We run assembly and packing lines at nine plants and repair them ourselves. We need a short-stroke guided air cylinder that pushes, lifts or presses tooling without letting it turn, for new stations and as a replacement.

1. Volume: 2,000 a year, at no more than €120 each with air fittings and sensors.
2. Stroke: 25 mm.
3. Force at 0.5 MPa: lift 30 kg along the stroke; press with at least 500 N.
4. Air: 0.1 to 1.0 MPa, proof 1.5 MPa. At 0.1 MPa it must still move a 9 kg tool horizontally, for setting up.
5. Side load at the tool face, fully out: 89 N across the stroke, or 2.46 N m of twist.
6. Speed: up to 500 mm/s with 9 kg horizontally, 250 mm/s with 30 kg vertically. It must stop itself at both ends. Speed is set by hand, separately each way.
7. Duty: 3 million double strokes a year; guide bearings to last five years.
8. Room, fittings on top: 160 mm along the stroke, including everything that moves, 135 mm wide and 105 mm high. The body itself may be 60 mm high.
9. Mass: 2.2 kg at most.
10. Fixing: four points on 50 × 24 mm, by M6 screws from above or M8 from below; or by the rear face, M8 on 106 × 40 mm. We can cut openings in our frames.
11. Tool face: four M8 threads on 104 × 30 mm, and two 4 mm dowels 50 mm apart.
12. Air connections: R 1/8 fittings for 8 mm tube, from the top or from one long side.
13. An adjustable 24 V DC signal at each end, 5 to 40 mA.
14. Indoors, 5 to 50 °C, carton dust, filtered air, inside guarded stations.
15. Our fitters must be able to change seals, stops and guide bearings at a bench with hand tools.
16. The maker is a machining shop with lathes and milling machines. New tooling may cost €12,000 in all, and one fitter assembles each unit.

# The design

**1. What the loads ask for**

- Lifting 30 kg plus about 0.9 kg of moving parts takes 30.9 × 9.81 = 303 N.
- The side load puts 44.5 N on each of two guides. The twist puts only 2.46 / 0.086 = 29 N on each, so the side load governs.
- Five years of duty is 15 million double strokes of 50 mm, or 750 km.
- At the ends, 9.9 kg at 500 mm/s brings 1.24 J, and 30.9 kg at 250 mm/s brings 0.97 J. The air's thrust adds to both.

**2. Everything in one flat body**

A bought compact cylinder of the right force is about 55 mm high. With a 24 mm rail and carriage under it, it passes the 60 mm limit. Guides above and below the piston also fail: a 40 mm bore and two 24 mm bearings make 88 mm. So the guides lie beside the piston, 43 mm each side, all three axes 27 mm above the underside. The body is 121 × 69 × 54 mm. Hoses and sensor leads stay on this fixed part and never flex.

**3. The bore that fits between the mounting holes**

A 32 mm bore pushes only 804 mm² × 0.5 MPa = 402 N, less than the 500 N asked for. A 50 mm bore runs into the mounting holes, which are 50 mm apart. A 40 mm bore pulls 528 N and pushes 628 N, and leaves 1.6 mm of wall beside each 6.8 mm mounting hole.

**4. Two ball bushings on each guide rod**

- *Plain bushes* are cheaper. Fully out, the two rods load their bearings with about 500 N in all. At a friction of 0.15 that costs 75 N of the 106 N pull available at 0.1 MPa, before seal friction.
- *One 30 mm ball bushing per rod* takes the overhang as a moment: 44.5 N × 69.5 mm = 3,090 N mm. Over its 20.6 mm row of balls the end balls are loaded as if by 6 × 3,090 / 20.6 = 900 N. The dynamic rating is 890 N.
- *Two in line*, centres 30 mm apart, turn the moment into a couple. The front one carries 44.5 × 99.5 / 30 = 148 N. Allowing 40% for the slide's weight and uneven balls gives 207 N, and a life of 50 km × (890 / 207)³, about 4,000 km.

The rods are 16 mm hardened shafting and bend about 0.01 mm under the side load. Two bushings fill the body's length, so the rods have to pass out behind it: 1 mm when extended, 26 mm when retracted.

**5. Stopping without metal contact**

Adjustable air cushions need a spigot and a seal at each end, and so a longer body. A urethane ring in each cover is simpler. Its area is 465 mm² and its thickness 4.5 mm; at a modulus of about 30 MPa that gives 3.1 kN/mm. The worst stop is 30 kg lowered at 1.0 MPa: thrust and weight P = 1,560 N, and the peak is P + √(P² + 2 × 970 × 3,100), about 4.5 kN. The ring gives 1.4 mm of the 2.5 mm that it stands proud.

About 3.2 kN of this pulls on the M8 screws at both ends of the piston rod. Tightened to 15 N m, each holds about 15 / (0.2 × 0.008) = 9.4 kN.

**6. Covers that a fitter can take out**

Four M4 screws in a square round the bore would leave only about 0.5 mm of wall to the sensor grooves. Each cover instead sits on a 30° cone and is held by a DIN 472 ring, which comes out with circlip pliers. The grooves lie 2 mm from the end faces, less than the standard's margin for full ring load, to save length. At 4.5 kN the lip shears at 4,500 / (π × 44.5 × 2) = 16 MPa, against a shear strength of about 150 MPa. Bending and the notch at the groove's corner, over 15 million stops, have still to be worked out before release, and the lip widened if it fails.

**7. Air from the top or the side**

Each end has a top port and a plugged side port. The front pair shares a cross hole into a groove ahead of the piston seal's travel. At the rear a straight cross hole would cut into an M8 mounting thread. The air therefore runs forward along one drilled gallery, across, and back along a second into a pocket behind the seal's travel. A pressed steel ball closes each gallery.

**8. Materials that meet the mass and the price**

In steel the 0.64 kg body would weigh nearly 1.9 kg and break the mass limit. Milling it from a solid block starts with 1.2 kg of aluminium and needs undercut grooves; a die casting tool alone would pass the tooling budget. An extrusion brings the sensor grooves and T-slots with it, at some 140 m of section a year. The price aim settles this choice.

The end plate stays steel. If the tool bears only at its outer screws, each hard stop bends the plate to about 155 MPa, too much for aluminium over 15 million strokes. Steel isn't shown to last either: that figure leaves out the stress peaks at the holes. Their fatigue must be calculated before release, and the plate thickened if it fails.

**9. How each piece is made**

- Body: 6063-T6 extrusion, sawn, drilled, bored, honed, hard anodised.
- End plate: S235 flat steel, milled in two set-ups, nickel plated.
- Piston rod: chromed C45 cylinder rod, ends turned and tapped, flats milled.
- Guide rods: hardened, chromed shafting, ends hard turned, flats hard milled, soft core tapped.
- Covers, piston, magnet holder: 6061-T6, turned. Diameters that must run true share one chucking.
- Rod bush: turned from phosphor bronze tube.
- Bumpers: moulded urethane, one tool for both ends.
- Label: polyester film, cut on a steel-rule die.
- Bought: bushings, wipers, seals, rings, magnet, screws, balls, plugs, two meter-out elbow controllers and two reed switches with two-core leads; for the box, a pilot-operated check valve and a tee.

**10. Order of assembly**

1. Press the balls into the galleries.
2. Build the piston, seals, magnet and holder on the rod; tighten the screw with removable thread adhesive.
3. Slide the greased piston in from the front.
4. Fit the front cover with its bush, seals and bumper, then its ring.
5. Fit the rear cover the same way.
6. Push in the bushings, wipers and guide rings.
7. Feed in the guide rods and put on the plate. Tighten its three screws with the slide retracted, so that the bearings line up the rods. A spanner in the 10 mm gap holds each rod by its flats.
8. Fit plugs and controllers with sealant, then switches and label. Test for leaks. Pack the check valve and its tee with the unit.

For repair the order is reversed. A drift through the 21 mm rear openings pushes the guide bushings out forwards.

**11. Check against the brief**

1. Volume and price: not costed; the check valve and tee in the box count toward the €120. The extrusion, stock shafting and turned covers serve them.
2. Stroke: met, 25 mm between bumpers.
3. Force: met. Lifting uses 303 of 528 N; the push is 628 N.
4. Air: proof pressure and movement at 0.1 MPa to be tested. The thinnest wall that holds pressure at an air way is 1.4 mm.
5. Side load and twist: met by calculation; static safety is 620 / 207 = 3.
6. Speed and stopping: to be tested, with the life of bumpers, ring grooves and end plate. Each direction has its own hand-set needle.
7. Bearing life: about 4,000 km estimated against 750 km; to be tested. A load 30 mm ahead of the plate cuts it to about 1,800 km.
8. Room: met; the check valve for lifting sits in the tube, off the cylinder. 142 mm swept length, about 145 mm at the hardest stops, 121 mm width, 91 mm height with the needles fully open; body 54 mm. The limits are 160, 135, 105 and 60 mm.
9. Mass: met, 1.87 kg estimated against 2.2 kg.
10. Fixing: met, 6.8 mm holes for M6, tapped M8 below, on 50 × 24 mm; M8 on 106 × 40 mm behind. A rear frame needs two 18 mm openings, 86 mm apart, and 29 mm of guarded room behind; the rear elbow is then turned away from the frame.
11. Tool face: met, four M8 on 104 × 30 mm and two 4 mm dowel holes 50 mm apart.
12. Air connections: met, Rp 1/8 ports on top and on one side.
13. Signals: the switches are rated 24 V DC, 40 mA; switching points and working at 5 mA to be tested. Each switch slides along its groove, but must not stand out behind when the rear face is bolted down.
14. Environment: to be tested. The rear guide openings have only the bushings' own seals against dust.
15. Repair: met, but the pressed rod bush is changed together with its cover.
16. Maker: the machining suits lathes and mills; tooling not costed, so the extrusion die, bumper mould and label die need quotes against €12,000. Assembly by one fitter is to be tried.

One danger needs a part outside the cylinder, and two points stay open besides those above. With the air off, the cylinder alone holds a load only by seal friction, so a raised 30 kg could drop on a fitter's hands. Each box is therefore to hold a pilot-operated check valve for 8 mm tube, with a hand release, and a tee for its pilot line; neither is in the model yet. In a station that lifts, the valve goes into the tube to the port whose air carries the load, close to the elbow; the pilot line branches from the other port's tube. When both tubes lose their air, the valve shuts and traps the air under the load. Between port and elbow it would have only 14 mm of height left; in the tube it needs none. How long it holds 30 kg is to be tested. If the short tube between valve and elbow comes off, the load still sinks, slowed only by the needle. Trapped air also leaks away in time. After a stop in mid-stroke it can still push the slide upward, at 0.5 MPa with up to 628 N against the load's 303 N. So the instructions have the load propped, and that air then let out, before anyone reaches under it or near the slide. The plate closes to 10 mm from the body and can trap a finger, so the guard is essential; the buyer has still to confirm that it closes off this gap. At the hardest stop the guide rods' full diameter ends 69 − 1.4 = 67.6 mm from the front face, and the rear bushings end at 67.5 mm. That 0.1 mm rests on an estimated bumper stiffness, so the rods must be made 1 mm longer. At the hardest stop they then stand out about 28.4 mm behind, still within the 29 mm of guarded room.

design.py (build123d, millimetres) builds the pieces and their assembly, and ends with product, the parts list, where each made piece names the folder of its shop programs. Its other words: bodies: what moves as one, the first standing still; joins: how the copies of a body hold; joints: a tree, each at 0 in the pose drawn; after: joints that move first; holds_by: the pair that keeps a setting, or hand, or load; flexible: thin and springy; stops: copies that meet at the end of a range; cables: drawn only; order: each copy with the way it comes from, and how far; show: about six seconds of the product at work; stands: false if it is held, hung or bolted down; mounted: what a wall, door or bench holds; comes_out: pulls right out; carries: the load of its use; yearly: how many are made in a year; spec: the ratings, loads, sizes and flows of such a product; drives: what moves each axis; tools: tool points with their payload. Part 1 of 2:

FILE: design.py
"""Compact guided pneumatic cylinder: 40 mm bore, 25 mm stroke, ball bushing guides, fully extended."""

from math import cos, pi, radians, sqrt, tan

from build123d import *


# ---- Main sizes. x runs rearward from the body's front face, z up from its underside.
BODY_L, BODY_W, BODY_H = 69, 121, 54
AXIS_Z = BODY_H / 2
BORE = 40
STROKE = 25
ROD_D = 16
GUIDE_Y = 43
EDGE = 0.3  # broken edges and small lead-ins
LEAD_ANGLE = 30  # lead-ins that a seal passes
DRILL_POINT = 140

# ---- ISO metric threads: major diameter, pitch, tap drill
M8 = (8, 1.25, 6.8)
M10 = (10, 1.5, 8.5)

# ---- Extruded section of the body
SHELF = 2.5  # the switch shelves lie this far below the top and above the underside
LAND_Y, VEE_Y, VEE_Z = 47.5, 40, 44.5  # label land and the V trough beside it
RIB_Y = (29.5, 28)
RAIL_Y = (2.5, 4)
TROUGH_Y, TROUGH_Z = (-20.5, -31.5, -34), 49
UNDER_SHELF_Y = 20
NOTCH_Z, NOTCH_DEPTH = 15, 2.5
SWITCH_Y, SWITCH_SINK = 16, 5  # groove centres: off the middle, below the face
SWITCH_GROOVE_D, SWITCH_MOUTH = 4.2, 3
T_SLOT_Y, T_NECK, T_WIDTH, T_LIP, T_DEPTH = 36, 6.5, 10.5, 4, 9.5  # takes an M6 hexagon head
SECTION_R, LIP_R = 0.5, 0.4
CORE_BORE, CORE_GUIDE = 38.8, 21  # the three holes as extruded

# ---- Bores of the body
RING_EDGE = 2  # from an end face to its ring groove, narrower than DIN 472's margin for full load
SEAT_D = 42
SEAT_DEPTH = 4.5  # from here one cone runs down to the bore: it leads the seals in and stops the cover
HONED_D = BORE + 0.05  # the hard coat closes it to the middle of H9
BORE_LEAD = (SEAT_D - HONED_D) / 2
COVER_RING = dict(groove_d=44.5, groove_w=1.85, t=1.75, back=4.1, lug=5.9, hole=2.5)  # DIN 472, 42 mm
GUIDE_RING = dict(groove_d=29.4, groove_w=1.3, t=1.2, back=2.9, lug=4.8, hole=2)  # DIN 472, 28 mm
WIPER_D, WIPER_L = 28, 4
BUSHING_D, BUSHING_L = 24, 30  # KH1630, C 890 N, C0 620 N; two in line on each rod take the overhang as a couple
BUSHING_BALL, BUSHING_BALLS = 2.38, 8
STACK_PLAY = 0.1
MOUTH_DEPTH = RING_EDGE + GUIDE_RING["groove_w"] + WIPER_L + STACK_PLAY
GUIDE_DEPTH = MOUTH_DEPTH + 2 * BUSHING_L + STACK_PLAY

# ---- Mounting holes
MOUNT_X, MOUNT_PITCH, MOUNT_Y = 22, 24, 25
MOUNT_CBORE_D, MOUNT_CBORE_DEPTH = 11, 7.5  # takes an ISO 4762 M6 head
MOUNT_THREAD = 16  # M8 from the underside
REAR_PATTERN, REAR_THREAD, REAR_DEPTH = (106, 40), 16, 19  # four M8 in the rear face
# Rear mounting: the guide rods come out of the rear face by 26 mm as the plate retracts. The machine's plate needs
# two 18 mm clearance holes on the guide axes, 86 apart, and 29 mm of guarded room behind the body
DOWEL_D, DOWEL_DRILL, DOWEL_DEPTH, DOWEL_DRILL_DEPTH = 4, 3.8, 6, 7  # H7, for ISO 2338 pins
MOUNT_HOLES = [(x, y) for x in (MOUNT_X, MOUNT_X + MOUNT_PITCH) for y in (-MOUNT_Y, MOUNT_Y)]
BODY_DOWELS = [(MOUNT_X + MOUNT_PITCH / 2, y) for y in (-MOUNT_Y, MOUNT_Y)]

# ---- Air ways, all square to a face. The front cross hole runs from its side port under the top port into the bore.
# The rear one joins two galleries: the outer comes from the top port, the inner leads to a pocket behind the piston.
PORT = (9.73, 0.907, 8.6)
PORT_THREAD, PORT_DEPTH = 10.5, 12  # leaves more than ISO 7-1's 7.4 of full thread above the tap's lead
PORT_EDGE = 0.5
TOP_PORT_X, TOP_PORT_Y = (14, 59), -41.5
SIDE_PORT_X, SIDE_PORT_Z = (14.5, 39.5), 45
AIRWAY_Z = 43.5  # between the bushing seat and the switch groove
CROSS_D, CROSS_X, CROSS_DEPTH = 4, (TOP_PORT_X[0], 38), (51, 42.5)
GALLERY_D, GALLERY_Y, GALLERY_DEPTH = 3.2, (TOP_PORT_Y, -18.5), BODY_L - CROSS_X[1] + 0.5
BALL_D, BALL_SEAT_D, BALL_SEAT_DEPTH = 3.5, 3.45, (3.5, 6.5)  # the inner ball sits beyond the ring groove
RELIEF_W = 5  # a groove with ramps, as wide across as the seats, keeps the piston seal off the front cross hole's edge
RELIEF_X = CROSS_X[0] - RELIEF_W / 2
POCKET_D, POCKET_AT = 20, (53.5, -13.5, 35)  # a crescent, as wide as the relief, that the piston seal never reaches

# ---- End plate and rods
PLATE_W, PLATE_H, PLATE_T, PLATE_EDGE = 118, 44, 12, 0.5
PLATE_GAP = 10 + STROKE
TOOL_PATTERN = (104, 30)  # four M8, through
PLATE_DOWEL_Y = 25
MARK_HOLE_D, MARK_HOLE_Z, MARK_HOLE_DEPTH = 3, -16.5, 4
ROD_SEAT = 2  # depth of the rods' recesses
PISTON_ROD_SEAT_D, GUIDE_ROD_SEAT_D = 16.4, 16.1  # each rod finds its own line before it is tightened
BOLT_CLEAR, GUIDE_SCREW_CLEAR = 8.5, 11
GUIDE_CBORE_D, GUIDE_CBORE_DEPTH = 18, 6.5
BOLT_CBORE_D, BOLT_CBORE_DEPTH, BOLT_CBORE_EDGE = 20, 6, 1  # takes a 13 mm socket
BOLT_FLATS, BOLT_HEAD_H = 13, 5.3  # ISO 4017 M8
SCREW_L = 16  # all four screws in the rods
GUIDE_THREAD, GUIDE_DRILL_DEPTH = 15.5, 18  # M10 in the plate end of each guide rod
ROD_THREAD, ROD_DRILL_DEPTH = 14.5, 17  # M8 in both ends of the piston rod
ROD_FLATS, ROD_FLATS_L = 14, 9  # on all three rods, for a spanner from above, behind the plate; they never reach a seal
ROD_CHAMFER = 0.5
GUIDE_ROD_D, PISTON_ROD_D = 15.99, 15.97  # chromed stock: hardened shafting 16 h6, cylinder rod 16 f8
GUIDE_ROD_L, GUIDE_ROD_LEAD = 107, 1  # extended, with the bumper pressed, its chamfer stays behind the rear bushing's seal
ROD_START = -PLATE_GAP - ROD_SEAT

# ---- Bumpers, one in each cover
BUMPER_D, BUMPER_BORE, BUMPER_T, BUMPER_SLOT_W, BUMPER_SLOT_DEPTH = 32.8, 22, 4.5, 3, 0.8  # 90 Shore A, about 3 kN/mm
BUMPER_LIP_D, BUMPER_LIP_T = 34.2, 0.7
BUMPER_SEAT_D, BUMPER_SEAT_DEPTH, UNDERCUT_D, UNDERCUT_W = 33, 2, 34.6, 0.8

# ---- Covers, measured inward from the body's end face
BOSS_D, BOSS_SINK = 28, 0.5
FLANGE_D, FLANGE_AT = 41.7, 3.9
COVER_D, COVER_END = 39.9, 10
COVER_GROOVE_D, COVER_GROOVE_AT = 37.6, 6.7
NOSE_D, NOSE_END = 37, 15
LIP_HOLE_D = 19
ROD_CLEAR_D = 16.5
ROD_SEAL_D, ROD_SEAL_AT, ROD_SEAL_W = 22, 1.7, 4
NOSE_FLOOR, HEAD_FLOOR = NOSE_END - BUMPER_SEAT_DEPTH, COVER_END - BUMPER_SEAT_DEPTH  # where the bumpers lie
BUSH_SEAT_D, BUSH_D, BUSH_AT = 20, 20.05, 7
BUSH_L = NOSE_FLOOR - BUSH_AT
BUSH_BORE = 16.04  # closes to 16.01 when the bush is pressed in
HEAD_RECESS_D, HEAD_RECESS_AT = 16, 3  # clears the piston screw for all of the bumper's travel

# ---- Piston group
PISTON_X, PISTON_D, PISTON_L = NOSE_FLOOR + BUMPER_T, 39.7, 7.5
SEAL_GROOVE_D, SEAL_GROOVE_AT, SEAL_GROOVE_W = 32, 2, 3.5
SPIGOT_D, SPIGOT_HOLE, SPIGOT_L = 11.93, 12, 9
GASKET_CORD, GASKET_GROOVE_W, GASKET_RECESS_D = 1.5, 2, 14.4
MAGNET_D, MAGNET_BORE, MAGNET_L = 38, 30, 4
HOLDER_D, HOLDER_L, HOLDER_HUB_D, HOLDER_HUB_L = 38, 6.5, 29.7, 4.2
HOLDER_PILOT, HOLDER_CLEAR, HOLDER_CBORE_D, HOLDER_CBORE_DEPTH = 2, 9, 15, 1
PISTON_ROD_L = PISTON_X - ROD_START  # plate end to shoulder

# ---- Speed controllers, heights above the top face
STEM_IN, STEM_AF, STEM_TOP, NECK_D, NECK_TOP = 5, 11, 23, 8.5, 24
ELBOW_D, ELBOW_BORE, ELBOW_FROM, ELBOW_TO = 13.5, 10.5, 5.5, 18.5
BRANCH_Z, BRANCH_NECK_D, BRANCH_NECK_L, BRANCH_D, BRANCH_L, BRANCH_BLEND = 12, 10.4, 9, 13, 19.5, 3
TUBE_D, SOCKET_D, SOCKET_DEPTH, CLAW_L, CLAW_BORE = 8, 11.4, 7.5, 5.2, 9.8  # push-in socket for 8 mm tube
COLLAR_D, COLLAR_GAP, COLLAR_T = 13.5, 1.7, 1.7
STEM_TURN, ELBOW_TURN, KNOB_TURN = (0, 15), (-10, -25), (-20, 10)
STEM_RING_Z, BYPASS_Z, CHECK_Z, SEAT_Z, INLET_Z = (6.7, 16.9), 8.7, 10.2, 12.2, 13.7
WAIST_D, SEAT_BORE, CHAMBER_D, CHAMBER_TOP, NEEDLE_RING_Z = 7.5, 2.4, 5, 21.8, 15.9
NEEDLE_D, NEEDLE_PITCH, NEEDLE_TRAVEL = 4, 0.5, 5
NEEDLE_LIFT = (1, 3)
KNOB_D, KNOB_H, KNOB_Z = 8, 5, 27.2
NUT_D, NUT_H = 9.5, 3
PLUG_L, PLUG_SINK = 8, 0.3  # DIN 906 R 1/8; its taper and the stems' are drawn parallel

# ---- Reed switches and label
SWITCH_D, SWITCH_L, SWITCH_X = 4, 24.5, (20.5, 22.5)  # each is clamped anywhere along its groove
SWITCH_RIB, SWITCH_TOP = 2.8, 2.2
SWITCH_SCREW_AT, SWITCH_LAMP_AT, SWITCH_LEAD_AT = 4, 12, 22
SWITCH_TOWER, LAMP = (5, 3.4, 7), (1.6, 1.8, 0.8)
SET_SCREW, SET_SCREW_L, SET_SCREW_POINT = (2.5, 0.45), 4, 1.5  # ISO 4026
LEAD_D, CORE_D, CORE_L = 2.8, 1.1, 4
LABEL_L, LABEL_W, LABEL_T, LABEL_R, LABEL_Y = 29, 10, 0.1, 0.5, 55

# ---- Ratings
WORKING_MPA, MAX_MPA, PROOF_MPA = 0.5, 1.0, 1.5
SIDE_LOAD_N, TWIST_NM, LIFTED_KG = 89, 2.46, 30
# Allowed energy at each end of the stroke in steady duty: the slide with 9 kg at 500 mm/s, or with 30 kg at 290 mm/s.
# With the air's thrust it presses a bumper 1.15 of the 2.5 mm that it stands proud.
IMPACT_J, BUMPER_N_PER_MM = 1.3, 3100
PISTON_AREA = pi / 4 * BORE**2
ANNULUS_AREA = PISTON_AREA - pi / 4 * ROD_D**2
PULL, PUSH = round(ANNULUS_AREA * WORKING_MPA), round(PISTON_AREA * WORKING_MPA)
IMPACT_N = round(PUSH + sqrt(PUSH**2 + 2000 * IMPACT_J * BUMPER_N_PER_MM))

UP = (Align.CENTER, Align.CENTER, Align.MIN)
DOWN = (Align.CENTER, Align.CENTER, Align.MAX)


def lead_length(radial):
    """Length of a seal lead-in that drops by radial."""
    return radial / tan(radians(LEAD_ANGLE))


def half_section(*points):
    """The sketch of a round piece, from (diameter, z) corners."""
    with BuildSketch(Plane.XZ) as sketch:
        Polygon(*[(d / 2, z) for d, z in points], align=None)
    return sketch.sketch


def rims(part, d, z):
    """The circular edges of that diameter at height z."""
    return part.edges().filter_by(GeomType.CIRCLE).filter_by(lambda e: abs(2 * e.radius - d) < 1e-4 and abs(e.arc_center.Z - z) < 1e-4)


def recess(d, depth, edge=EDGE):
    """A flat-bottomed hole with a chamfered mouth at each current location."""
    Cylinder(d / 2, depth, align=DOWN, mode=Mode.SUBTRACT)
    Cone(d / 2, d / 2 + edge, edge, align=DOWN, mode=Mode.SUBTRACT)


def tapped_hole(thread, thread_depth, drill_depth, edge=EDGE):
    """A countersunk tapped hole at each current location."""
    major, _, drill = thread
    recess(major, thread_depth, edge)
    Cylinder(drill / 2, drill_depth, align=DOWN, mode=Mode.SUBTRACT)


def reamed_hole(d, depth, drill, drill_depth):
    """A countersunk reamed hole at each current location."""
    recess(d, depth)
    Cylinder(drill / 2, drill_depth, align=DOWN, mode=Mode.SUBTRACT)


def air_way(d, depth):
    """A drilled hole that ends in the drill's point, at each current location."""
    Cylinder(d / 2, depth, align=DOWN, mode=Mode.SUBTRACT)
    with Locations((0, 0, -depth)):
        Cone(0, d / 2, d / 2 / tan(radians(DRILL_POINT / 2)), align=DOWN, mode=Mode.SUBTRACT)


def bumper_seat():
    """A recess with an undercut for the bumper's lip, at each current location."""
    recess(BUMPER_SEAT_D, BUMPER_SEAT_DEPTH)
    with Locations((0, 0, -BUMPER_SEAT_DEPTH)):
        Cylinder(UNDERCUT_D / 2, UNDERCUT_W, align=UP, mode=Mode.SUBTRACT)


def body_section():
    """The extrusion's section in (y, z), with its three core holes."""
    side, shelf = BODY_W / 2, BODY_H - SHELF
    top = [
        (side, BODY_H), (LAND_Y, BODY_H), (VEE_Y, VEE_Z), (RIB_Y[0], BODY_H), (RIB_Y[1], BODY_H), (RIB_Y[1] - SHELF, shelf),
        (RAIL_Y[1], shelf), (RAIL_Y[1], BODY_H), (RAIL_Y[0], BODY_H), (RAIL_Y[0], shelf),
        (-RAIL_Y[0], shelf), (-RAIL_Y[0], BODY_H), (-RAIL_Y[1], BODY_H), (-RAIL_Y[1], shelf),
        (TROUGH_Y[0], shelf), (TROUGH_Y[0] - (shelf - TROUGH_Z), TROUGH_Z), (TROUGH_Y[1], TROUGH_Z), (TROUGH_Y[2], BODY_H), (-side, BODY_H),
    ]
    under = [
        (UNDER_SHELF_Y, SHELF), (UNDER_SHELF_Y, 0),
        (T_SLOT_Y - T_NECK / 2, 0), (T_SLOT_Y - T_NECK / 2, T_LIP), (T_SLOT_Y - T_WIDTH / 2, T_LIP), (T_SLOT_Y - T_WIDTH / 2, T_DEPTH),
        (T_SLOT_Y + T_WIDTH / 2, T_DEPTH), (T_SLOT_Y + T_WIDTH / 2, T_LIP), (T_SLOT_Y + T_NECK / 2, T_LIP), (T_SLOT_Y + T_NECK / 2, 0), (side, 0),
    ]
    with BuildSketch() as section:
        Polygon(*top, *[(-y, z) for y, z in reversed(under)], *under, align=None)
        fillet(section.vertices(), SECTION_R)
        # Side notches: each side follows its guide bore inward, then runs out at 45 degrees.
        for way in (1, -1):
            root = (way * (side - NOTCH_DEPTH), NOTCH_Z + NOTCH_DEPTH)
            with BuildLine():
                TangentArc((way * side, AXIS_Z), root, tangent=(0, -1))
                Polyline(root, (way * (side + 1), NOTCH_Z - 1), (way * (side + 1), AXIS_Z), (way * side, AXIS_Z))
            make_face(mode=Mode.SUBTRACT)
        # Grooves for 4 mm round switches, two on top and two underneath.
        with Locations((0, AXIS_Z)):
            with GridLocations(2 * SWITCH_Y, BODY_H - 2 * SWITCH_SINK, 2, 2):
                Circle(SWITCH_GROOVE_D / 2, mode=Mode.SUBTRACT)
            with GridLocations(2 * SWITCH_Y, BODY_H - SWITCH_SINK, 2, 2):
                Rectangle(SWITCH_MOUTH, SWITCH_SINK, mode=Mode.SUBTRACT)
            Circle(CORE_BORE / 2, mode=Mode.SUBTRACT)
            with GridLocations(2 * GUIDE_Y, 0, 2, 1):
                Circle(CORE_GUIDE / 2, mode=Mode.SUBTRACT)
        fillet(section.vertices().filter_by(lambda v: abs(abs(abs(v.X) - SWITCH_Y) - SWITCH_MOUTH / 2) < 1e-4), LIP_R)
        fillet(section.vertices().filter_by(lambda v: abs(v.X) > side - 2 * NOTCH_DEPTH and NOTCH_Z - 1 < v.Y < AXIS_Z - 1), SECTION_R)
    return section.sketch


def make_body():
    front = Plane((0, 0, AXIS_Z), x_dir=(0, -1, 0), z_dir=(-1, 0, 0))
    rear = Plane((BODY_L, 0, AXIS_Z), x_dir=(0, 1, 0), z_dir=(1, 0, 0))
    top = Plane.XY.offset(BODY_H)
    under = Plane((0, 0, 0), x_dir=(1, 0, 0), z_dir=(0, 0, -1))
    side = Plane.XZ.offset(BODY_W / 2)
    with BuildPart() as body:
        extrude(Plane.YZ * body_section(), BODY_L, dir=(1, 0, 0))
        # Piston bore, with a cover seat, a seal lead-in and a ring groove at each end, and the relief at the front cross hole.
        lead = lead_length(BORE_LEAD)
        with Locations(front):
            Hole(HONED_D / 2, BODY_L)
        with Locations(front, rear):
            recess(SEAT_D, SEAT_DEPTH)
            with Locations((0, 0, -SEAT_DEPTH)):
                Cone(HONED_D / 2, SEAT_D / 2, lead, align=DOWN, mode=Mode.SUBTRACT)
            with Locations((0, 0, -RING_EDGE)):
                Cylinder(COVER_RING["groove_d"] / 2, COVER_RING["groove_w"], align=DOWN, mode=Mode.SUBTRACT)
        with Locations(front), Locations((0, 0, -RELIEF_X)):
            Cone(SEAT_D / 2, HONED_D / 2, lead, align=UP, mode=Mode.SUBTRACT)
            Cylinder(SEAT_D / 2, RELIEF_W, align=DOWN, mode=Mode.SUBTRACT)
            with Locations((0, 0, -RELIEF_W)):
                Cone(HONED_D / 2, SEAT_D / 2, lead, align=DOWN, mode=Mode.SUBTRACT)
        # Guide bores: wiper mouth, ring groove, bushing seat. The rods pass out through the core holes.
        with Locations(front), GridLocations(2 * GUIDE_Y, 0, 2, 1):
            recess(WIPER_D, MOUTH_DEPTH)
            Hole(BUSHING_D / 2, GUIDE_DEPTH)
            with Locations((0, 0, -MOUTH_DEPTH)):
                Cone(BUSHING_D / 2, BUSHING_D / 2 + EDGE, lead_length(EDGE), align=DOWN, mode=Mode.SUBTRACT)
            with Locations((0, 0, -RING_EDGE)):
                Cylinder(GUIDE_RING["groove_d"] / 2, GUIDE_RING["groove_w"], align=DOWN, mode=Mode.SUBTRACT)
        # Mounting holes.
        with Locations(top), Locations(*MOUNT_HOLES):
            CounterBoreHole(M8[2] / 2, MOUNT_CBORE_D / 2, MOUNT_CBORE_DEPTH, BODY_H)
        with Locations(under):
            with Locations(*MOUNT_HOLES):
                tapped_hole(M8, MOUNT_THREAD, MOUNT_THREAD)
            with Locations(*BODY_DOWELS):
                reamed_hole(DOWEL_D, DOWEL_DEPTH, DOWEL_DRILL, DOWEL_DRILL_DEPTH)
        with Locations(rear), GridLocations(*REAR_PATTERN, 2, 2):
            tapped_hole(M8, REAR_THREAD, REAR_DEPTH)
        # Ports, and the ways that join them to each other and to the bore.
        with Locations(top), Locations(*[(x, TOP_PORT_Y) for x in TOP_PORT_X]):
            tapped_hole(PORT, PORT_THREAD, PORT_DEPTH, PORT_EDGE)
        with Locations(side), Locations(*[(x, SIDE_PORT_Z) for x in SIDE_PORT_X]):
            tapped_hole(PORT, PORT_THREAD, PORT_DEPTH, PORT_EDGE)
        for x, depth in zip(CROSS_X, CROSS_DEPTH):
            with Locations(side), Locations((x, AIRWAY_Z)):
                air_way(CROSS_D, depth)
        for y, depth in zip(GALLERY_Y, BALL_SEAT_DEPTH):
            with Locations(rear), Locations((y, AIRWAY_Z - AXIS_Z)):
                recess(BALL_SEAT_D, depth)
                air_way(GALLERY_D, GALLERY_DEPTH)
        with Locations(Plane(POCKET_AT, z_dir=(1, 0, 0))):
            Cylinder(POCKET_D / 2, RELIEF_W, align=UP, mode=Mode.SUBTRACT)
    return body.part


def make_end_plate():
    """Its tool face lies on z = 0, and the rods stand in recesses in the face at z = PLATE_T."""
    face = Plane((0, 0, 0), x_dir=(-1, 0, 0), z_dir=(0, 0, -1))
    with BuildPart() as plate:
        with BuildSketch() as outline:
            Rectangle(PLATE_W, PLATE_H)
            chamfer(outline.vertices(), PLATE_EDGE)
        extrude(amount=PLATE_T)
        chamfer(plate.edges().filter_by(Plane.XY), PLATE_EDGE)
        with Locations(face):
            recess(BOLT_CBORE_D, BOLT_CBORE_DEPTH, BOLT_CBORE_EDGE)
            Hole(BOLT_CLEAR / 2)
            with GridLocations(2 * GUIDE_Y, 0, 2, 1):
                recess(GUIDE_CBORE_D, GUIDE_CBORE_DEPTH)
                Hole(GUIDE_SCREW_CLEAR / 2)
            with GridLocations(*TOOL_PATTERN, 2, 2):
                tapped_hole(M8, PLATE_T, PLATE_T)
            with GridLocations(2 * PLATE_DOWEL_Y, 0, 2, 1):
                reamed_hole(DOWEL_D, DOWEL_DEPTH, DOWEL_DRILL, DOWEL_DRILL_DEPTH)
            with Locations((0, MARK_HOLE_Z)):
                Hole(MARK_HOLE_D / 2, MARK_HOLE_DEPTH)
        with Locations((0, 0, PLATE_T)):
            with GridLocations(*TOOL_PATTERN, 2, 2):
                tapped_hole(M8, PLATE_T, PLATE_T)
            recess(PISTON_ROD_SEAT_D, ROD_SEAT)
            with GridLocations(2 * GUIDE_Y, 0, 2, 1):
                recess(GUIDE_ROD_SEAT_D, ROD_SEAT)
    return plate.part


def make_guide_rod():
    with BuildPart() as rod:
        Cylinder(GUIDE_ROD_D / 2, GUIDE_ROD_L, align=UP)
        chamfer(rims(rod, GUIDE_ROD_D, 0), ROD_CHAMFER)
        chamfer(rims(rod, GUIDE_ROD_D, GUIDE_ROD_L), GUIDE_ROD_LEAD)
        with Locations(-Plane.XY):
            tapped_hole(M10, GUIDE_THREAD, GUIDE_DRILL_DEPTH)
        # Spanner flats, which hold the rod while its screw is tightened or undone.
        with GridLocations(ROD_FLATS + ROD_D, 0, 2, 1):
            Box(ROD_D, ROD_D, ROD_FLATS_L, align=UP, mode=Mode.SUBTRACT)
    return rod.part


def make_piston_rod():
    end = PISTON_ROD_L + SPIGOT_L
    with BuildPart() as rod:
        revolve(half_section(
            (0, 0), (PISTON_ROD_D - 2 * ROD_CHAMFER, 0), (PISTON_ROD_D, lead_length(ROD_CHAMFER)), (PISTON_ROD_D, PISTON_ROD_L),
            (SPIGOT_D, PISTON_ROD_L), (SPIGOT_D, end - lead_length(EDGE)), (SPIGOT_D - 2 * EDGE, end), (0, end)), Axis.Z)
        with Locations(-Plane.XY, (0, 0, end)):
            tapped_hole(M8, ROD_THREAD, ROD_DRILL_DEPTH)
        # Spanner flats, run out on a ramp that the rod seal can pass.
        flat, outside = ROD_FLATS / 2, ROD_D / 2
        with BuildSketch(Plane.YZ):
            Polygon((flat, 0), (outside, 0), (outside, ROD_FLATS_L + lead_length(outside - flat)), (flat, ROD_FLATS_L), align=None)
            mirror(about=Plane.YZ)
        extrude(amount=outside, both=True, mode=Mode.SUBTRACT)
    return rod.part


def make_piston():
    with BuildPart() as piston:
        groove_end = SEAL_GROOVE_AT + SEAL_GROOVE_W
        revolve(half_section(
            (SPIGOT_HOLE, 0), (PISTON_D, 0), (PISTON_D, SEAL_GROOVE_AT), (SEAL_GROOVE_D, SEAL_GROOVE_AT), (SEAL_GROOVE_D, groove_end),
            (PISTON_D, groove_end), (PISTON_D, PISTON_L), (SPIGOT_HOLE, PISTON_L)), Axis.Z)
        with Locations((0, 0, PISTON_L)):
            recess(GASKET_RECESS_D, GASKET_GROOVE_W)
        chamfer(rims(piston, PISTON_D, 0) + rims(piston, PISTON_D, PISTON_L) + rims(piston, SPIGOT_HOLE, 0), ROD_CHAMFER)
    return piston.part


def make_magnet_holder():
    with BuildPart() as holder:
        revolve(half_section(
            (HOLDER_CLEAR, 0), (HOLDER_HUB_D, 0), (HOLDER_HUB_D, HOLDER_HUB_L), (HOLDER_D, HOLDER_HUB_L), (HOLDER_D, HOLDER_L), (HOLDER_CLEAR, HOLDER_L)), Axis.Z)
        chamfer(rims(holder, HOLDER_HUB_D, 0) + rims(holder, HOLDER_D, HOLDER_L), ROD_CHAMFER)
        with Locations(-Plane.XY):
            recess(SPIGOT_HOLE, HOLDER_PILOT)
        with Locations((0, 0, HOLDER_L)):
            recess(HOLDER_CBORE_D, HOLDER_CBORE_DEPTH)
    return holder.part


def seat_cone(d):
    """The point of that diameter on a cover seat's cone, as (diameter, depth below the end face)."""
    return d, SEAT_DEPTH + lead_length((SEAT_D - d) / 2)


def cover_outline():
    """Boss, coned flange, spigot and O-ring groove that both covers share, as (diameter, depth below the end face)."""
    groove_end = COVER_GROOVE_AT + GASKET_GROOVE_W
    return [
        (0, BOSS_SINK), (BOSS_D - 2 * ROD_CHAMFER, BOSS_SINK), (BOSS_D, BOSS_SINK + ROD_CHAMFER), (BOSS_D, FLANGE_AT),
        (FLANGE_D, FLANGE_AT), seat_cone(FLANGE_D), seat_cone(COVER_D),
        (COVER_D, COVER_GROOVE_AT), (COVER_GROOVE_D, COVER_GROOVE_AT), (COVER_GROOVE_D, groove_end), (COVER_D, groove_end),
        (COVER_D, COVER_END - lead_length(EDGE)), (COVER_D - 2 * EDGE, COVER_END),
    ]


def make_rod_cover():
    with BuildPart() as cover:
        revolve(half_section(*cover_outline(), (NOSE_D, COVER_END), (NOSE_D, NOSE_END), (0, NOSE_END)), Axis.Z)
        chamfer(rims(cover, NOSE_D, NOSE_END), EDGE)
        with Locations((0, 0, NOSE_END)):
            bumper_seat()
        with Locations((0, 0, NOSE_FLOOR)):
            recess(BUSH_SEAT_D, BUSH_L)
            Hole(ROD_CLEAR_D / 2)
        # Rod seal groove, and the opening for its wiper lip.
        Hole(LIP_HOLE_D / 2, ROD_SEAL_AT)
        with Locations((0, 0, ROD_SEAL_AT)):
            Cylinder(ROD_SEAL_D / 2, ROD_SEAL_W, align=UP, mode=Mode.SUBTRACT)
    return cover.part


def make_head_cover():
    """The rear cover"""
    with BuildPart() as cover:
        revolve(half_section(*cover_outline(), (0, COVER_END)), Axis.Z)
        with Locations((0, 0, COVER_END)):
            bumper_seat()
            Hole(HEAD_RECESS_D / 2, COVER_END - HEAD_RECESS_AT)
    return cover.part


def make_rod_bush():
    with BuildPart() as bush:
        Cylinder(BUSH_D / 2, BUSH_L, align=UP)
        Hole(BUSH_BORE / 2)
        chamfer(bush.edges().filter_by(GeomType.CIRCLE), EDGE)
    return bush.part


def make_bumper():
    """A urethane ring with a retaining lip. Its four slots let air reach the whole piston while that rests on it."""
    with BuildPart() as bumper:
        Cylinder(BUMPER_D / 2, BUMPER_T, align=UP)
        Cylinder(BUMPER_LIP_D / 2, BUMPER_LIP_T, align=UP)
        Hole(BUMPER_BORE / 2)
        with Locations((0, 0, BUMPER_T)), PolarLocations(0, 2, 45, 180):
            Box(2 * BUMPER_D, BUMPER_SLOT_W, BUMPER_SLOT_DEPTH, align=DOWN, mode=Mode.SUBTRACT)
    return bumper.part


def make_label():
    with BuildPart() as label:
        with BuildSketch():
            RectangleRounded(LABEL_L, LABEL_W, LABEL_R)
        extrude(amount=LABEL_T)
    return label.part


# ---- Bought parts. Seals are drawn at their free size.
def make_retaining_ring(groove_d, groove_w, t, back, lug, hole):
    """DIN 472, as it sits in its groove, with the gap toward -y."""
    outer, gap = groove_d / 2, 18
    with BuildPart() as ring:
        with BuildSketch():
            Circle(outer)
            with Locations((0, -back / 5)):
                Circle(outer - 0.8 * back, mode=Mode.SUBTRACT)
            Polygon((0, 0), (-groove_d * tan(radians(gap)), -groove_d), (groove_d * tan(radians(gap)), -groove_d), align=None, mode=Mode.SUBTRACT)
            with PolarLocations(outer - 0.55 * lug, 2, 270 - gap - 5, 4 * (gap + 5)):
                Circle(0.45 * lug)
                Circle(hole / 2, mode=Mode.SUBTRACT)
        extrude(amount=t)
    return ring.part


def make_o_ring(bore, cord):
    with BuildPart() as ring:
        Torus((bore + cord) / 2, cord / 2)
    return ring.part


def make_piston_seal():
    with BuildPart() as seal:
        with BuildSketch(Plane.XZ):
            with Locations(((BORE + SEAL_GROOVE_D) / 4 + 0.05, 0)):
                RectangleRounded(4.6, 2.8, 1.2)
        revolve(axis=Axis.Z)
    return seal.part


def make_rod_seal():
    """A U-cup whose lips face the pressure, with a wiper lip in front."""
    with BuildPart() as seal:
        revolve(half_section(
            (15.5, -1.1), (LIP_HOLE_D - 0.1, -1.1), (LIP_HOLE_D - 0.1, 0), (21.8, 0), (22.5, 3.2), (20.8, 3.6), (19.6, 1.6), (18.4, 1.6), (17.2, 3.6),
            (15.4, 3.2), (16.2, 0.6), (16.2, -0.3)), Axis.Z)
    return seal.part


def make_wiper():
    """Its steel case and rubber lip in one"""
    with BuildPart() as wiper:
        revolve(half_section(
            (WIPER_D - 0.4, WIPER_L), (WIPER_D + 0.2, WIPER_L - 0.6), (WIPER_D + 0.2, 0), (18.5, 0), (17, -1), (15.6, -1), (17.5, 1.5), (17.5, WIPER_L)), Axis.Z)
    return wiper.part


def make_ball_bushing():
    """Shell, end seals and loaded balls in one, each circle of balls as a ring"""
    ball_pitch = BUSHING_BALL + 0.2
    with BuildPart() as bushing:
        with BuildSketch(Plane.XZ) as section:
            with Locations(((BUSHING_D + ROD_D) / 4, BUSHING_L / 2)):
                Rectangle((BUSHING_D - ROD_D) / 2, BUSHING_L)
            chamfer(section.vertices(), ROD_CHAMFER)
            with Locations((ROD_D / 2, BUSHING_L / 2)):
                Rectangle(1.9 * BUSHING_BALL, (BUSHING_BALLS + 0.5) * ball_pitch, mode=Mode.SUBTRACT)
            with Locations(((ROD_D + BUSHING_BALL) / 2, BUSHING_L / 2)), GridLocations(0, ball_pitch, 1, BUSHING_BALLS):
                Circle(BUSHING_BALL / 2)
        revolve(axis=Axis.Z)
    return bushing.part


def make_magnet():
    with BuildPart() as magnet:
        Cylinder(MAGNET_D / 2, MAGNET_L, align=UP)
        Hole(MAGNET_BORE / 2)
    return magnet.part


def make_cap_screw(d, length, head_d, head_h, key):
    with BuildPart() as screw:
        Cylinder(head_d / 2, head_h, align=UP)
        Cylinder(d / 2, length, align=DOWN)
        chamfer(rims(screw, head_d, head_h) + rims(screw, d, -length), 0.6)
        with BuildSketch(Plane.XY.offset(head_h)):
            RegularPolygon(key / 2, 6, major_radius=False)
        extrude(amount=-0.6 * head_h, mode=Mode.SUBTRACT)
    return screw.part


def make_plate_bolt():
    corners = BOLT_FLATS / cos(radians(30))
    crown = (corners - BOLT_FLATS) / 2 * tan(radians(30))
    with BuildPart() as bolt:
        with BuildSketch():
            RegularPolygon(BOLT_FLATS / 2, 6, major_radius=False)
        extrude(amount=BOLT_HEAD_H)
        revolve(half_section((0, 0), (corners, 0), (corners, BOLT_HEAD_H - crown), (BOLT_FLATS - EDGE, BOLT_HEAD_H), (0, BOLT_HEAD_H)), Axis.Z, mode=Mode.INTERSECT)
        Cylinder(M8[0] / 2, SCREW_L, align=DOWN)
        chamfer(rims(bolt, M8[0], -SCREW_L), 0.6)
    return bolt.part


def make_headless_screw(d, length, key, point):
    """A socket set screw or port plug, from z = 0 down."""
    with BuildPart() as screw:
        Cylinder(d / 2, length, align=DOWN)
        chamfer(rims(screw, d, 0), d / 14)
        chamfer(rims(screw, d, -length), (d - point) / 2)
        with BuildSketch():
            RegularPolygon(key / 2, 6, major_radius=False)
        extrude(amount=-length / 2, mode=Mode.SUBTRACT)
    return screw.part


def make_ball():
    with BuildPart() as ball:
        Sphere(BALL_D / 2)
    return ball.part


def make_controller_stem():
    """R 1/8 nipple, barrel with O-ring grooves and a waist, hexagon, needle seat and cross holes."""
    barrel, (low, high) = ELBOW_BORE - 0.1, STEM_RING_Z
    with BuildPart() as stem:
        with BuildSketch(Plane.XY.offset(ELBOW_TO)):
            RegularPolygon(STEM_AF / 2, 6, major_radius=False)
        extrude(amount=STEM_TOP - ELBOW_TO)
        revolve(half_section((0, ELBOW_TO), (12.4, ELBOW_TO), (12.4, STEM_TOP - 0.6), (STEM_AF - 0.3, STEM_TOP), (0, STEM_TOP)), Axis.Z, mode=Mode.INTERSECT)
        crests = [(d, 0.6 + (k + step) * PORT[1]) for k in range(4) for d, step in ((PORT[0], 0), (PORT[0] - 0.2, 0.5))]
        revolve(half_section(
            (0, -STEM_IN), (PORT[2], -STEM_IN), (PORT[0], 0.6 - STEM_IN), *crests, (PORT[0], 4.3), (STEM_AF, 4.6), (STEM_AF, ELBOW_FROM),
            (barrel, ELBOW_FROM), (barrel, low + 1.1), (WAIST_D, low + 1.1), (WAIST_D, CHECK_Z - 0.5), (8.8, CHECK_Z - 0.5), (8.8, CHECK_Z),
            (WAIST_D, CHECK_Z), (WAIST_D, SEAT_Z), (8.8, SEAT_Z), (8.8, SEAT_Z + 0.3), (WAIST_D, SEAT_Z + 0.3), (WAIST_D, high - 1.5),
            (barrel, high - 1.5), (barrel, ELBOW_TO), (NECK_D, ELBOW_TO), (NECK_D, NECK_TOP), (0, NECK_TOP)), Axis.Z)
        with BuildSketch(Plane.XZ):
            with Locations(*[(barrel / 2, z) for z in STEM_RING_Z]):
                Rectangle(1.5, 1.3)
        revolve(axis=Axis.Z, mode=Mode.SUBTRACT)
        revolve(half_section(
            (0, -STEM_IN), (CHAMBER_D, -STEM_IN), (CHAMBER_D, CHECK_Z), (SEAT_BORE, CHECK_Z), (SEAT_BORE, SEAT_Z), (CHAMBER_D, SEAT_Z),
            (CHAMBER_D, CHAMBER_TOP), (NEEDLE_D, CHAMBER_TOP), (NEEDLE_D, NECK_TOP), (0, NECK_TOP)), Axis.Z, mode=Mode.SUBTRACT)
        for z, d in ((BYPASS_Z, 1.6), (INLET_Z, 2.2)):
            with Locations((0, 0, z)):
                Cylinder(d / 2, ELBOW_BORE, rotation=(0, 90, 0), mode=Mode.SUBTRACT)
    return stem.part


def make_controller_elbow():
    """The swivelling sleeve, with its push-in socket along +x."""
    branch = Plane((0, 0, BRANCH_Z), x_dir=(0, 1, 0), z_dir=(1, 0, 0))
    floor, tube = BRANCH_L - SOCKET_DEPTH, TUBE_D + 0.1
    with BuildPart() as elbow:
        with Locations((0, 0, ELBOW_FROM)):
            Cylinder(ELBOW_D / 2, ELBOW_TO - ELBOW_FROM, align=UP)
        fillet(elbow.edges().filter_by(GeomType.CIRCLE), 0.6)
        outline = half_section((0, 0), (BRANCH_NECK_D, 0), (BRANCH_NECK_D, BRANCH_NECK_L), (BRANCH_D, BRANCH_NECK_L + 2), (BRANCH_D, BRANCH_L), (0, BRANCH_L))
        blended = outline.face().fillet_2d(BRANCH_BLEND, outline.vertices().filter_by_position(Axis.Z, 1, BRANCH_L - 1))
        revolve(branch * blended, Axis(branch.origin, branch.z_dir))
        with BuildSketch(branch):
            SlotOverall(BRANCH_D - 0.2, 2.4)
        extrude(amount=floor)
        revolve(branch * half_section(
            (0, 7.5), (6, 7.5), (6, BRANCH_NECK_L), (tube, BRANCH_NECK_L), (tube, floor), (SOCKET_D, floor), (SOCKET_D, BRANCH_L), (0, BRANCH_L)),
            Axis(branch.origin, branch.z_dir), mode=Mode.SUBTRACT)
        with Locations(branch), Locations((0, INLET_Z - BRANCH_Z, 0)):
            Cylinder(1.25, BRANCH_NECK_L, align=UP, mode=Mode.SUBTRACT)
        Hole(ELBOW_BORE / 2)
    return elbow.part


def make_controller_claw():
    """The metal guide and gripping claw of the socket, from the socket's mouth inward."""
    with BuildPart() as claw:
        revolve(half_section(
            (BRANCH_D - 0.6, 0.7), (BRANCH_D - 0.6, 0), (SOCKET_D + 0.04, 0), (SOCKET_D + 0.04, -CLAW_L), (TUBE_D, -CLAW_L), (TUBE_D, 0.3 - CLAW_L),
            (10.7, -3.8), (10.7, -2), (CLAW_BORE, -2), (CLAW_BORE, 0.7)), Axis.Z)
    return claw.part


def make_controller_collar():
    """The release sleeve; its bead catches behind the guide."""
    sleeve, bore, face = CLAW_BORE - 0.1, TUBE_D + 0.2, COLLAR_GAP + COLLAR_T
    with BuildPart() as collar:
        revolve(half_section(
            (bore, -3.5), (9.2, -3.5), (10.4, -2.4), (10.4, -2), (sleeve, -2), (sleeve, COLLAR_GAP), (COLLAR_D, COLLAR_GAP), (COLLAR_D, face), (bore, face)), Axis.Z)
        fillet(rims(collar, COLLAR_D, face) + rims(collar, COLLAR_D, COLLAR_GAP) + rims(collar, bore, face), 0.5)
    return collar.part


def make_check_seal():
    """A lip that folds for incoming air and shuts against exhaust."""
    with BuildPart() as seal:
        revolve(half_section(
            (WAIST_D - 0.2, 0), (8.5, 0), (8.7, 1), (10, 0.1), (ELBOW_BORE + 0.4, 0.3), (9.2, SEAT_Z - CHECK_Z), (WAIST_D - 0.2, SEAT_Z - CHECK_Z)), Axis.Z)
    return seal.part


def knurl(d, height, count):
    """Straight knurl flutes round a diameter, from the current location up."""
    with PolarLocations(d / 2 + 1.1, count):
        Cylinder(1.2, height, align=UP, mode=Mode.SUBTRACT)


def make_controller_needle():
    """As it stands when shut: cone on the seat, sealed land, M4 x 0.5 stem, knurled and slotted knob."""
    land, ring, top = CHAMBER_D - 0.1, NEEDLE_RING_Z, KNOB_Z + KNOB_H
    with BuildPart() as needle:
        revolve(half_section(
            (0, SEAT_Z - 1), (SEAT_BORE - 1, SEAT_Z - 1), (SEAT_BORE + 0.6, SEAT_Z + 0.6), (SEAT_BORE + 0.6, ring - 0.9), (land, ring - 0.9),
            (land, ring - 0.6), (3.4, ring - 0.6), (3.4, ring + 0.6), (land, ring + 0.6), (land, CHAMBER_TOP - NEEDLE_TRAVEL),
            (NEEDLE_D, CHAMBER_TOP - NEEDLE_TRAVEL), (NEEDLE_D, KNOB_Z), (KNOB_D, KNOB_Z), (KNOB_D, top), (0, top)), Axis.Z)
        chamfer(rims(needle, KNOB_D, top), 0.4)
        with Locations((0, 0, KNOB_Z)):
            knurl(KNOB_D, KNOB_H, 24)
        with Locations((0, 0, top)):
            Box(2 * KNOB_D, 0.8, 1, align=DOWN, mode=Mode.SUBTRACT)
    return needle.part


def make_controller_nut():
    with BuildPart() as nut:
        Cylinder(NUT_D / 2, NUT_H, align=UP)
        chamfer(nut.edges().filter_by(GeomType.CIRCLE), 0.4)
        knurl(NUT_D, NUT_H, 28)
        Hole(NEEDLE_D / 2)
    return nut.part


def make_switch():
    """A potted reed switch along +x, with its lead going up."""
    length, width, height = SWITCH_TOWER
    clear = SWITCH_SINK - SHELF + 0.1
    with BuildPart() as switch:
        with BuildSketch(Plane.YZ):
            Circle(SWITCH_D / 2)
            Rectangle(SWITCH_RIB, SWITCH_TOP, align=(Align.CENTER, Align.MIN))
        extrude(amount=SWITCH_L)
        with Locations((SWITCH_LEAD_AT, 0, 0)):
            Box(length, SWITCH_RIB, clear, align=UP)
        with Locations((SWITCH_LEAD_AT, 0, clear)):
            Box(length, width, height - clear, align=UP)
        with Locations((SWITCH_SCREW_AT, 0, 0)):
            Hole(SET_SCREW[0] / 2, SWITCH_D)
        with Locations((SWITCH_LAMP_AT, 0, SWITCH_TOP)):
            Box(*LAMP, align=DOWN, mode=Mode.SUBTRACT)
    return switch.part


def make_switch_lamp():
    with BuildPart() as lamp:
        Box(*LAMP, align=DOWN)
    return lamp.part


def rearward(x, y=0, turn=0):
    """On a rod's axis, with the piece's z toward the rear and its y up."""
    return Plane((x, y, AXIS_Z), x_dir=(0, 1, 0), z_dir=(1, 0, 0)).location * Rot(0, 0, turn)


def forward(x, y=0, turn=0):
    """On a rod's axis, with the piece's z toward the plate and its y up."""
    return Plane((x, y, AXIS_Z), x_dir=(0, -1, 0), z_dir=(-1, 0, 0)).location * Rot(0, 0, turn)

GUIDES = (-GUIDE_Y, GUIDE_Y)
PLATE_X = -PLATE_GAP - PLATE_T
HOLDER_X = PISTON_X + PISTON_L
COVER_RING_X = RING_EDGE + COVER_RING["groove_w"] - COVER_RING["t"]
WIPER_X = MOUTH_DEPTH - WIPER_L
SWITCH_Z = BODY_H - SWITCH_SINK
SWITCH_LIFT = (SWITCH_GROOVE_D - SWITCH_D) / 2  # the set screw jacks the switch against the groove's lips
SET_SCREW_TOP = SET_SCREW_L - SWITCH_LIFT - sqrt(SWITCH_GROOVE_D**2 - SET_SCREW_POINT**2) / 2  # its point stands on the groove's floor
BALL_X = [BODY_L - depth + sqrt(BALL_D**2 - GALLERY_D**2) / 2 for depth in BALL_SEAT_DEPTH]  # each is pressed down to the step in its seat
PORTS = [Pos(x, TOP_PORT_Y, BODY_H) for x in TOP_PORT_X]
STEMS = [port * Rot(0, 0, turn) for port, turn in zip(PORTS, STEM_TURN)]
ELBOWS = [port * Rot(0, 0, turn) for port, turn in zip(PORTS, ELBOW_TURN)]
NEEDLES = [port * Location((0, 0, lift), (0, 0, turn)) for port, lift, turn in zip(PORTS, NEEDLE_LIFT, KNOB_TURN)]
SOCKETS = [place * Location((BRANCH_L, 0, BRANCH_Z), (0, 90, 0)) for place in ELBOWS]
SWITCHES = [Pos(x, y, SWITCH_Z + SWITCH_LIFT) for x, y in zip(SWITCH_X, (SWITCH_Y, -SWITCH_Y))]

if __name__ == "__main__":
    guide_rod, bumper, ball = make_guide_rod(), make_bumper(), make_ball()
    cover_ring, guide_ring = make_retaining_ring(**COVER_RING), make_retaining_ring(**GUIDE_RING)
    cover_gasket, bushing, wiper = make_o_ring(37.5, GASKET_CORD), make_ball_bushing(), make_wiper()
    guide_screw, plug = make_cap_screw(M10[0], SCREW_L, 16, 6, 6), make_headless_screw(PORT[0], PLUG_L, 5, PORT[2])
    set_screw = make_headless_screw(SET_SCREW[0], SET_SCREW_L, 1.3, SET_SCREW_POINT)
    stem, elbow, claw, collar = make_controller_stem(), make_controller_elbow(), make_controller_claw(), make_controller_collar()
    needle, nut, check_seal = make_controller_needle(), make_controller_nut(), make_check_seal()
    stem_gasket, needle_gasket, tube_seal = make_o_ring(8.7, 1), make_o_ring(3.2, 1), make_o_ring(7.8, 2.1)
    switch, lamp = make_switch(), make_switch_lamp()
    assembly = Compound(children=[
        Location() * make_body(),  # Body-1
        rearward(0) * make_rod_cover(),  # Rod cover-1
        forward(BODY_L) * make_head_cover(),  # Head cover-1
        rearward(BUSH_AT) * make_rod_bush(),  # Rod bush-1
        rearward(ROD_SEAL_AT) * make_rod_seal(),  # Rod seal-1
        rearward(COVER_GROOVE_AT + GASKET_GROOVE_W / 2) * cover_gasket,  # Cover O-ring-1
        forward(BODY_L - COVER_GROOVE_AT - GASKET_GROOVE_W / 2) * cover_gasket,  # Cover O-ring-2
        rearward(COVER_RING_X, turn=-30) * cover_ring,  # Cover ring-1
        forward(BODY_L - COVER_RING_X) * cover_ring,  # Cover ring-2
        rearward(NOSE_FLOOR) * bumper,  # Bumper-1
        forward(BODY_L - HEAD_FLOOR) * bumper,  # Bumper-2
        *[rearward(GUIDE_DEPTH - k * BUSHING_L, y) * bushing for k in (1, 2) for y in GUIDES],  # Ball bushing
        *[rearward(WIPER_X, y) * wiper for y in GUIDES],  # Wiper
        *[rearward(RING_EDGE + STACK_PLAY, y, -20) * guide_ring for y in GUIDES],  # Guide ring
        *[Location((x, y, AIRWAY_Z)) * ball for x, y in zip(BALL_X, GALLERY_Y)],  # Gallery ball
        *[Location((x, PLUG_SINK - BODY_W / 2, SIDE_PORT_Z), (90, 0, 0)) * plug for x in SIDE_PORT_X],  # Port plug
        Location((BODY_L / 2, LABEL_Y, BODY_H)) * make_label(),  # Label-1
        rearward(PLATE_X) * make_end_plate(),  # End plate-1
        rearward(ROD_START, turn=90) * make_piston_rod(),  # Piston rod-1
        *[rearward(ROD_START, y) * guide_rod for y in GUIDES],  # Guide rod
        forward(PLATE_X + BOLT_CBORE_DEPTH, turn=-45) * make_plate_bolt(),  # Plate bolt-1
        *[forward(PLATE_X + GUIDE_CBORE_DEPTH, y) * guide_screw for y in GUIDES],  # Guide screw
        rearward(PISTON_X) * make_piston(),  # Piston-1
        rearward(PISTON_X + SEAL_GROOVE_AT + SEAL_GROOVE_W / 2) * make_piston_seal(),  # Piston seal-1
        rearward(HOLDER_X - GASKET_GROOVE_W / 2) * make_o_ring(11.5, GASKET_CORD),  # Piston O-ring-1
        rearward(HOLDER_X + HOLDER_HUB_L - MAGNET_L) * make_magnet(),  # Magnet ring-1
        rearward(HOLDER_X) * make_magnet_holder(),  # Magnet holder-1
        rearward(HOLDER_X + HOLDER_L - HOLDER_CBORE_DEPTH) * make_cap_screw(M8[0], SCREW_L, 13, 8, 6),  # Piston screw-1
        *[place * stem for place in STEMS],  # Controller stem
        *[place * elbow for place in ELBOWS],  # Controller elbow
        *[place * Pos(0, 0, z) * stem_gasket for place in STEMS for z in STEM_RING_Z],  # Stem O-ring
        *[place * Pos(0, 0, CHECK_Z) * check_seal for place in STEMS],  # Check seal
        *[place * Pos(0, 0, -(CLAW_L + SOCKET_DEPTH) / 2) * tube_seal for place in SOCKETS],  # Tube seal
        *[place * claw for place in SOCKETS],  # Tube claw
        *[place * collar for place in SOCKETS],  # Release collar
        *[place * needle for place in NEEDLES],  # Needle
        *[place * Pos(0, 0, NEEDLE_RING_Z) * needle_gasket for place in NEEDLES],  # Needle O-ring
        *[place * Pos(0, 0, KNOB_Z - NUT_H) * nut for place in NEEDLES],  # Lock nut
        *[place * switch for place in SWITCHES],  # Reed switch
        *[place * Pos(SWITCH_LAMP_AT, 0, SWITCH_TOP) * lamp for place in SWITCHES],  # Switch lamp
        *[place * Pos(SWITCH_SCREW_AT, 0, SET_SCREW_TOP) * set_screw for place in SWITCHES],  # Switch screw
    ])


def thread(size, start, end, male=False):
    return {"male": male, "d": size[0], "pitch": size[1], "from": list(start), "to": list(end)}


def nut_run(lift):
    """Degrees that a lock nut turns from under its knob until it jams on the stem."""
    return round((KNOB_Z + lift - NUT_H - NECK_TOP) * TURN_PER_MM)


def switch_lead(switch, points):
    """A switch lead that rises from its switch and runs through the points, and its two bared cores."""
    points = [Vector(p) for p in points]
    ways = [Vector(0, 0, 1), *[(b - a).normalized() for a, b in zip(points, points[2:])], (points[-1] - points[-2]).normalized()]
    cables = [{"d": LEAD_D, "finish": "#e6dfc8 plastic", "through": [[switch, list(p), list(w)] for p, w in zip(points, ways)]}]
    for rise, finish in ((CORE_D / 2, "#2f6fd0 plastic"), (-CORE_D / 2, "#2a2320 plastic")):
        start = points[-1] + Vector(0, 0, rise)
        cables.append({"d": CORE_D, "finish": finish, "through": [[switch, list(p), list(ways[-1])] for p in (start, start + ways[-1] * CORE_L)]})
    return cables


LEAD_STARTS = [(place * Pos(SWITCH_LEAD_AT, 0, SWITCH_TOWER[2])).position for place in SWITCHES]
LEAD_KNOT = (
    [(44.5, 17, 64), (49, 15, 71.5), (51, 8.5, 81), (57, 1, 85), (64, -5, 80.5), (66, -5, 70.5), (62, 2, 63.5), (56.5, 14, 65), (49, 18, 72.5),
     (41, 10.5, 80), (44.5, -0.5, 82.5), (58, -6, 78.5), (69, -10.5, 75.5)],
    [(42.5, -13.5, 64), (39.5, -4.5, 70), (42, 2, 77.5), (49, 0.5, 83.5), (56, -7.5, 81.5), (58.5, -10, 71.5), (56, -3, 63), (50, 10, 64.5),
     (40.5, 14.5, 72), (35.5, 5.5, 79.5), (42, -5, 80.5), (58.5, -7, 74.5), (66.5, -13, 68.5)],
)
CONTROLLER = "elbow speed controller R1/8 for 8 mm tube, meter-out, 1 MPa"
SWITCH = "reed switch 24 V DC 40 mA, two-wire, for 4 mm round groove, with lamp and set screw"
DARK_NICKEL, DULL_NICKEL = "#6a6c64 steel", "#84857d steel"
NEEDLE_THREAD = (NEEDLE_D, NEEDLE_PITCH)
TURN_PER_MM = 360 / NEEDLE_PITCH
CHAMBERS = ([(NOSE_END + PISTON_X) / 2, -(BORE + BUMPER_D) / 4, AXIS_Z], [BODY_L - COVER_END - STROKE / 2, 0, AXIS_Z])
ALONG, BACK = [1, 0, 0], [-1, 0, 0]

product = {
    "name": "Compact guided pneumatic cylinder, 40 mm bore, 25 mm stroke",
    "yearly": 2000,
    "pieces": {
        "Body": {"folder": "body", "material": "aluminium 6063-T6", "finish": "aluminium"},
        "End plate": {"folder": "end_plate", "material": "mild steel S235", "finish": DARK_NICKEL},
        "Piston rod": {"folder": "piston_rod", "material": "steel C45", "finish": "chrome"},
        "Guide rod": {"folder": "guide_rod", "material": "hardened shaft steel", "finish": "chrome"},
        "Rod cover": {"folder": "rod_cover", "material": "aluminium 6061-T6", "finish": "aluminium"},
        "Head cover": {"folder": "head_cover", "material": "aluminium 6061-T6", "finish": "aluminium"},
        "Rod bush": {"folder": "rod_bush", "material": "phosphor bronze", "finish": "bronze"},
        "Piston": {"folder": "piston", "material": "aluminium 6061-T6", "finish": "aluminium"},
        "Magnet holder": {"folder": "magnet_holder", "material": "aluminium 6061-T6", "finish": "aluminium"},
        "Bumper": {"folder": "bumper", "material": "TPU", "finish": "#c9a13b plastic"},
        "Label": {"folder": "label", "material": "PET", "finish": "#dfe2ea plastic"},
        "Ball bushing": {"bought": "sealed compact linear ball bushing KH1630PP 16x24x30", "material": "bearing steel 100Cr6", "finish": "steel", "grams": 28},
        "Wiper": {"bought": "rod wiper 16x28x4 NBR", "material": "rubber NBR", "finish": "black rubber", "grams": 3},
        "Cover ring": {"bought": "DIN472 42x1.75 internal retaining ring", "material": "spring steel", "finish": "steel", "flexible": True},
        "Guide ring": {"bought": "DIN472 28x1.2 internal retaining ring", "material": "spring steel", "finish": "blackened steel", "flexible": True},
        "Cover O-ring": {"bought": "ORING 37.5x1.5", "material": "rubber NBR"},
        "Piston O-ring": {"bought": "ORING 11.5x1.5", "material": "rubber NBR"},
        "Piston seal": {"bought": "two-way pneumatic piston seal 40x32x2.8 NBR", "material": "rubber NBR", "finish": "black rubber"},
        "Rod seal": {"bought": "pneumatic rod lip seal with wiper 16x22x3.6 polyurethane", "material": "TPU", "finish": "black rubber"},
        "Magnet ring": {"bought": "bonded ferrite ring magnet 38x30x4", "finish": "#3a3532 plastic", "grams": 6},
        "Piston screw": {"bought": "ISO4762 M8x16"},
        "Plate bolt": {"bought": "ISO4017 M8x16", "finish": DARK_NICKEL},
        "Guide screw": {"bought": "low head socket cap screw M10x16, head 16x6, 6 mm key, nickel plated", "material": "alloy steel 42CrMo4", "finish": DARK_NICKEL,
                        "threads": [thread(M10, (0, 0, 0), (0, 0, -SCREW_L), True)]},
        "Gallery ball": {"bought": "BALL 3.5"},
        "Port plug": {"bought": "DIN906 R1/8 socket plug with thread sealant", "material": "mild steel S235", "finish": "nickel",
                      "threads": [thread(PORT, (0, 0, 0), (0, 0, -PLUG_L), True)]},
        "Controller stem": {"bought": CONTROLLER, "material": "brass C360", "finish": "nickel",
                            "threads": [thread(PORT, (0, 0, 0), (0, 0, -STEM_IN), True), thread(NEEDLE_THREAD, (0, 0, NECK_TOP), (0, 0, CHAMBER_TOP))]},
        "Controller elbow": {"bought": CONTROLLER, "material": "PBT-GF30", "finish": "#e4dccb plastic"},
        "Stem O-ring": {"bought": CONTROLLER, "material": "rubber NBR", "finish": "black rubber"},
        "Check seal": {"bought": CONTROLLER, "material": "rubber NBR", "finish": "black rubber"},
        "Tube seal": {"bought": CONTROLLER, "material": "rubber NBR", "finish": "black rubber"},
        "Tube claw": {"bought": CONTROLLER, "material": "stainless steel 304", "finish": "stainless steel"},
        "Release collar": {"bought": CONTROLLER, "material": "acetal (POM)", "finish": "#ecebdc plastic"},
        "Needle": {"bought": CONTROLLER, "material": "brass C360", "finish": DULL_NICKEL,
                   "threads": [thread(NEEDLE_THREAD, (0, 0, CHAMBER_TOP - NEEDLE_TRAVEL), (0, 0, KNOB_Z), True)]},
        "Needle O-ring": {"bought": CONTROLLER, "material": "rubber NBR", "finish": "black rubber"},
        "Lock nut": {"bought": CONTROLLER, "material": "brass C360", "finish": DULL_NICKEL, "threads": [thread(NEEDLE_THREAD, (0, 0, 0), (0, 0, NUT_H))]},
        "Reed switch": {"bought": SWITCH, "material": "PBT-GF30", "finish": "black plastic", "grams": 4,
                        "threads": [thread(SET_SCREW, (SWITCH_SCREW_AT, 0, SWITCH_TOP), (SWITCH_SCREW_AT, 0, -SWITCH_D / 2))]},
        "Switch lamp": {"bought": SWITCH, "material": "PC", "finish": "#7a1d1a plastic"},
        "Switch screw": {"bought": "ISO4026 M2.5x4", "finish": "steel"},
    },
    "bodies": {
        "body": ["Body-1"],
        "slide": ["End plate-1", "Piston rod-1", "Guide rod-1", "Guide rod-2", "Plate bolt-1", "Guide screw-1", "Guide screw-2", "Piston-1",
                  "Piston seal-1", "Piston O-ring-1", "Magnet ring-1", "Magnet holder-1", "Piston screw-1"],
        **{f"needle {n}": [f"Needle-{n}", f"Needle O-ring-{n}"] for n in (1, 2)},
        **{f"lock nut {n}": [f"Lock nut-{n}"] for n in (1, 2)},
        **{f"switch {n}": [f"Reed switch-{n}", f"Switch lamp-{n}"] for n in (1, 2)},
        **{f"switch screw {n}": [f"Switch screw-{n}"] for n in (1, 2)},
    },
    "joins": [
        ["Rod bush-1", "Rod cover-1", "press"], ["Bumper-1", "Rod cover-1", "snap"], ["Bumper-2", "Head cover-1", "snap"],
        *[[f"Gallery ball-{n}", "Body-1", "press"] for n in (1, 2)],  # 0.05 tight in a reamed seat; it seals metal on metal
        ["Label-1", "Body-1", "glue"],
        # Removable thread adhesive; M8, class 8.8 or better, is tightened to 15 N m, M10 to 20 N m.
        ["Piston screw-1", "Piston rod-1", "glue"], ["Plate bolt-1", "Piston rod-1", "glue"],
        *[[f"Guide screw-{n}", f"Guide rod-{n}", "glue"] for n in (1, 2)],
        *[[f"{ring}-{n}", "Body-1", "snap"] for ring in ("Cover ring", "Guide ring") for n in (1, 2)],
        # Inside the bought units. The lamp is potted in its switch
        *[[f"{a}-{n}", f"{b}-{n}", how] for n in (1, 2)
          for a, b, how in (("Tube claw", "Controller elbow", "press"), ("Release collar", "Tube claw", "snap"), ("Switch lamp", "Reed switch", "glue"))],
    ],
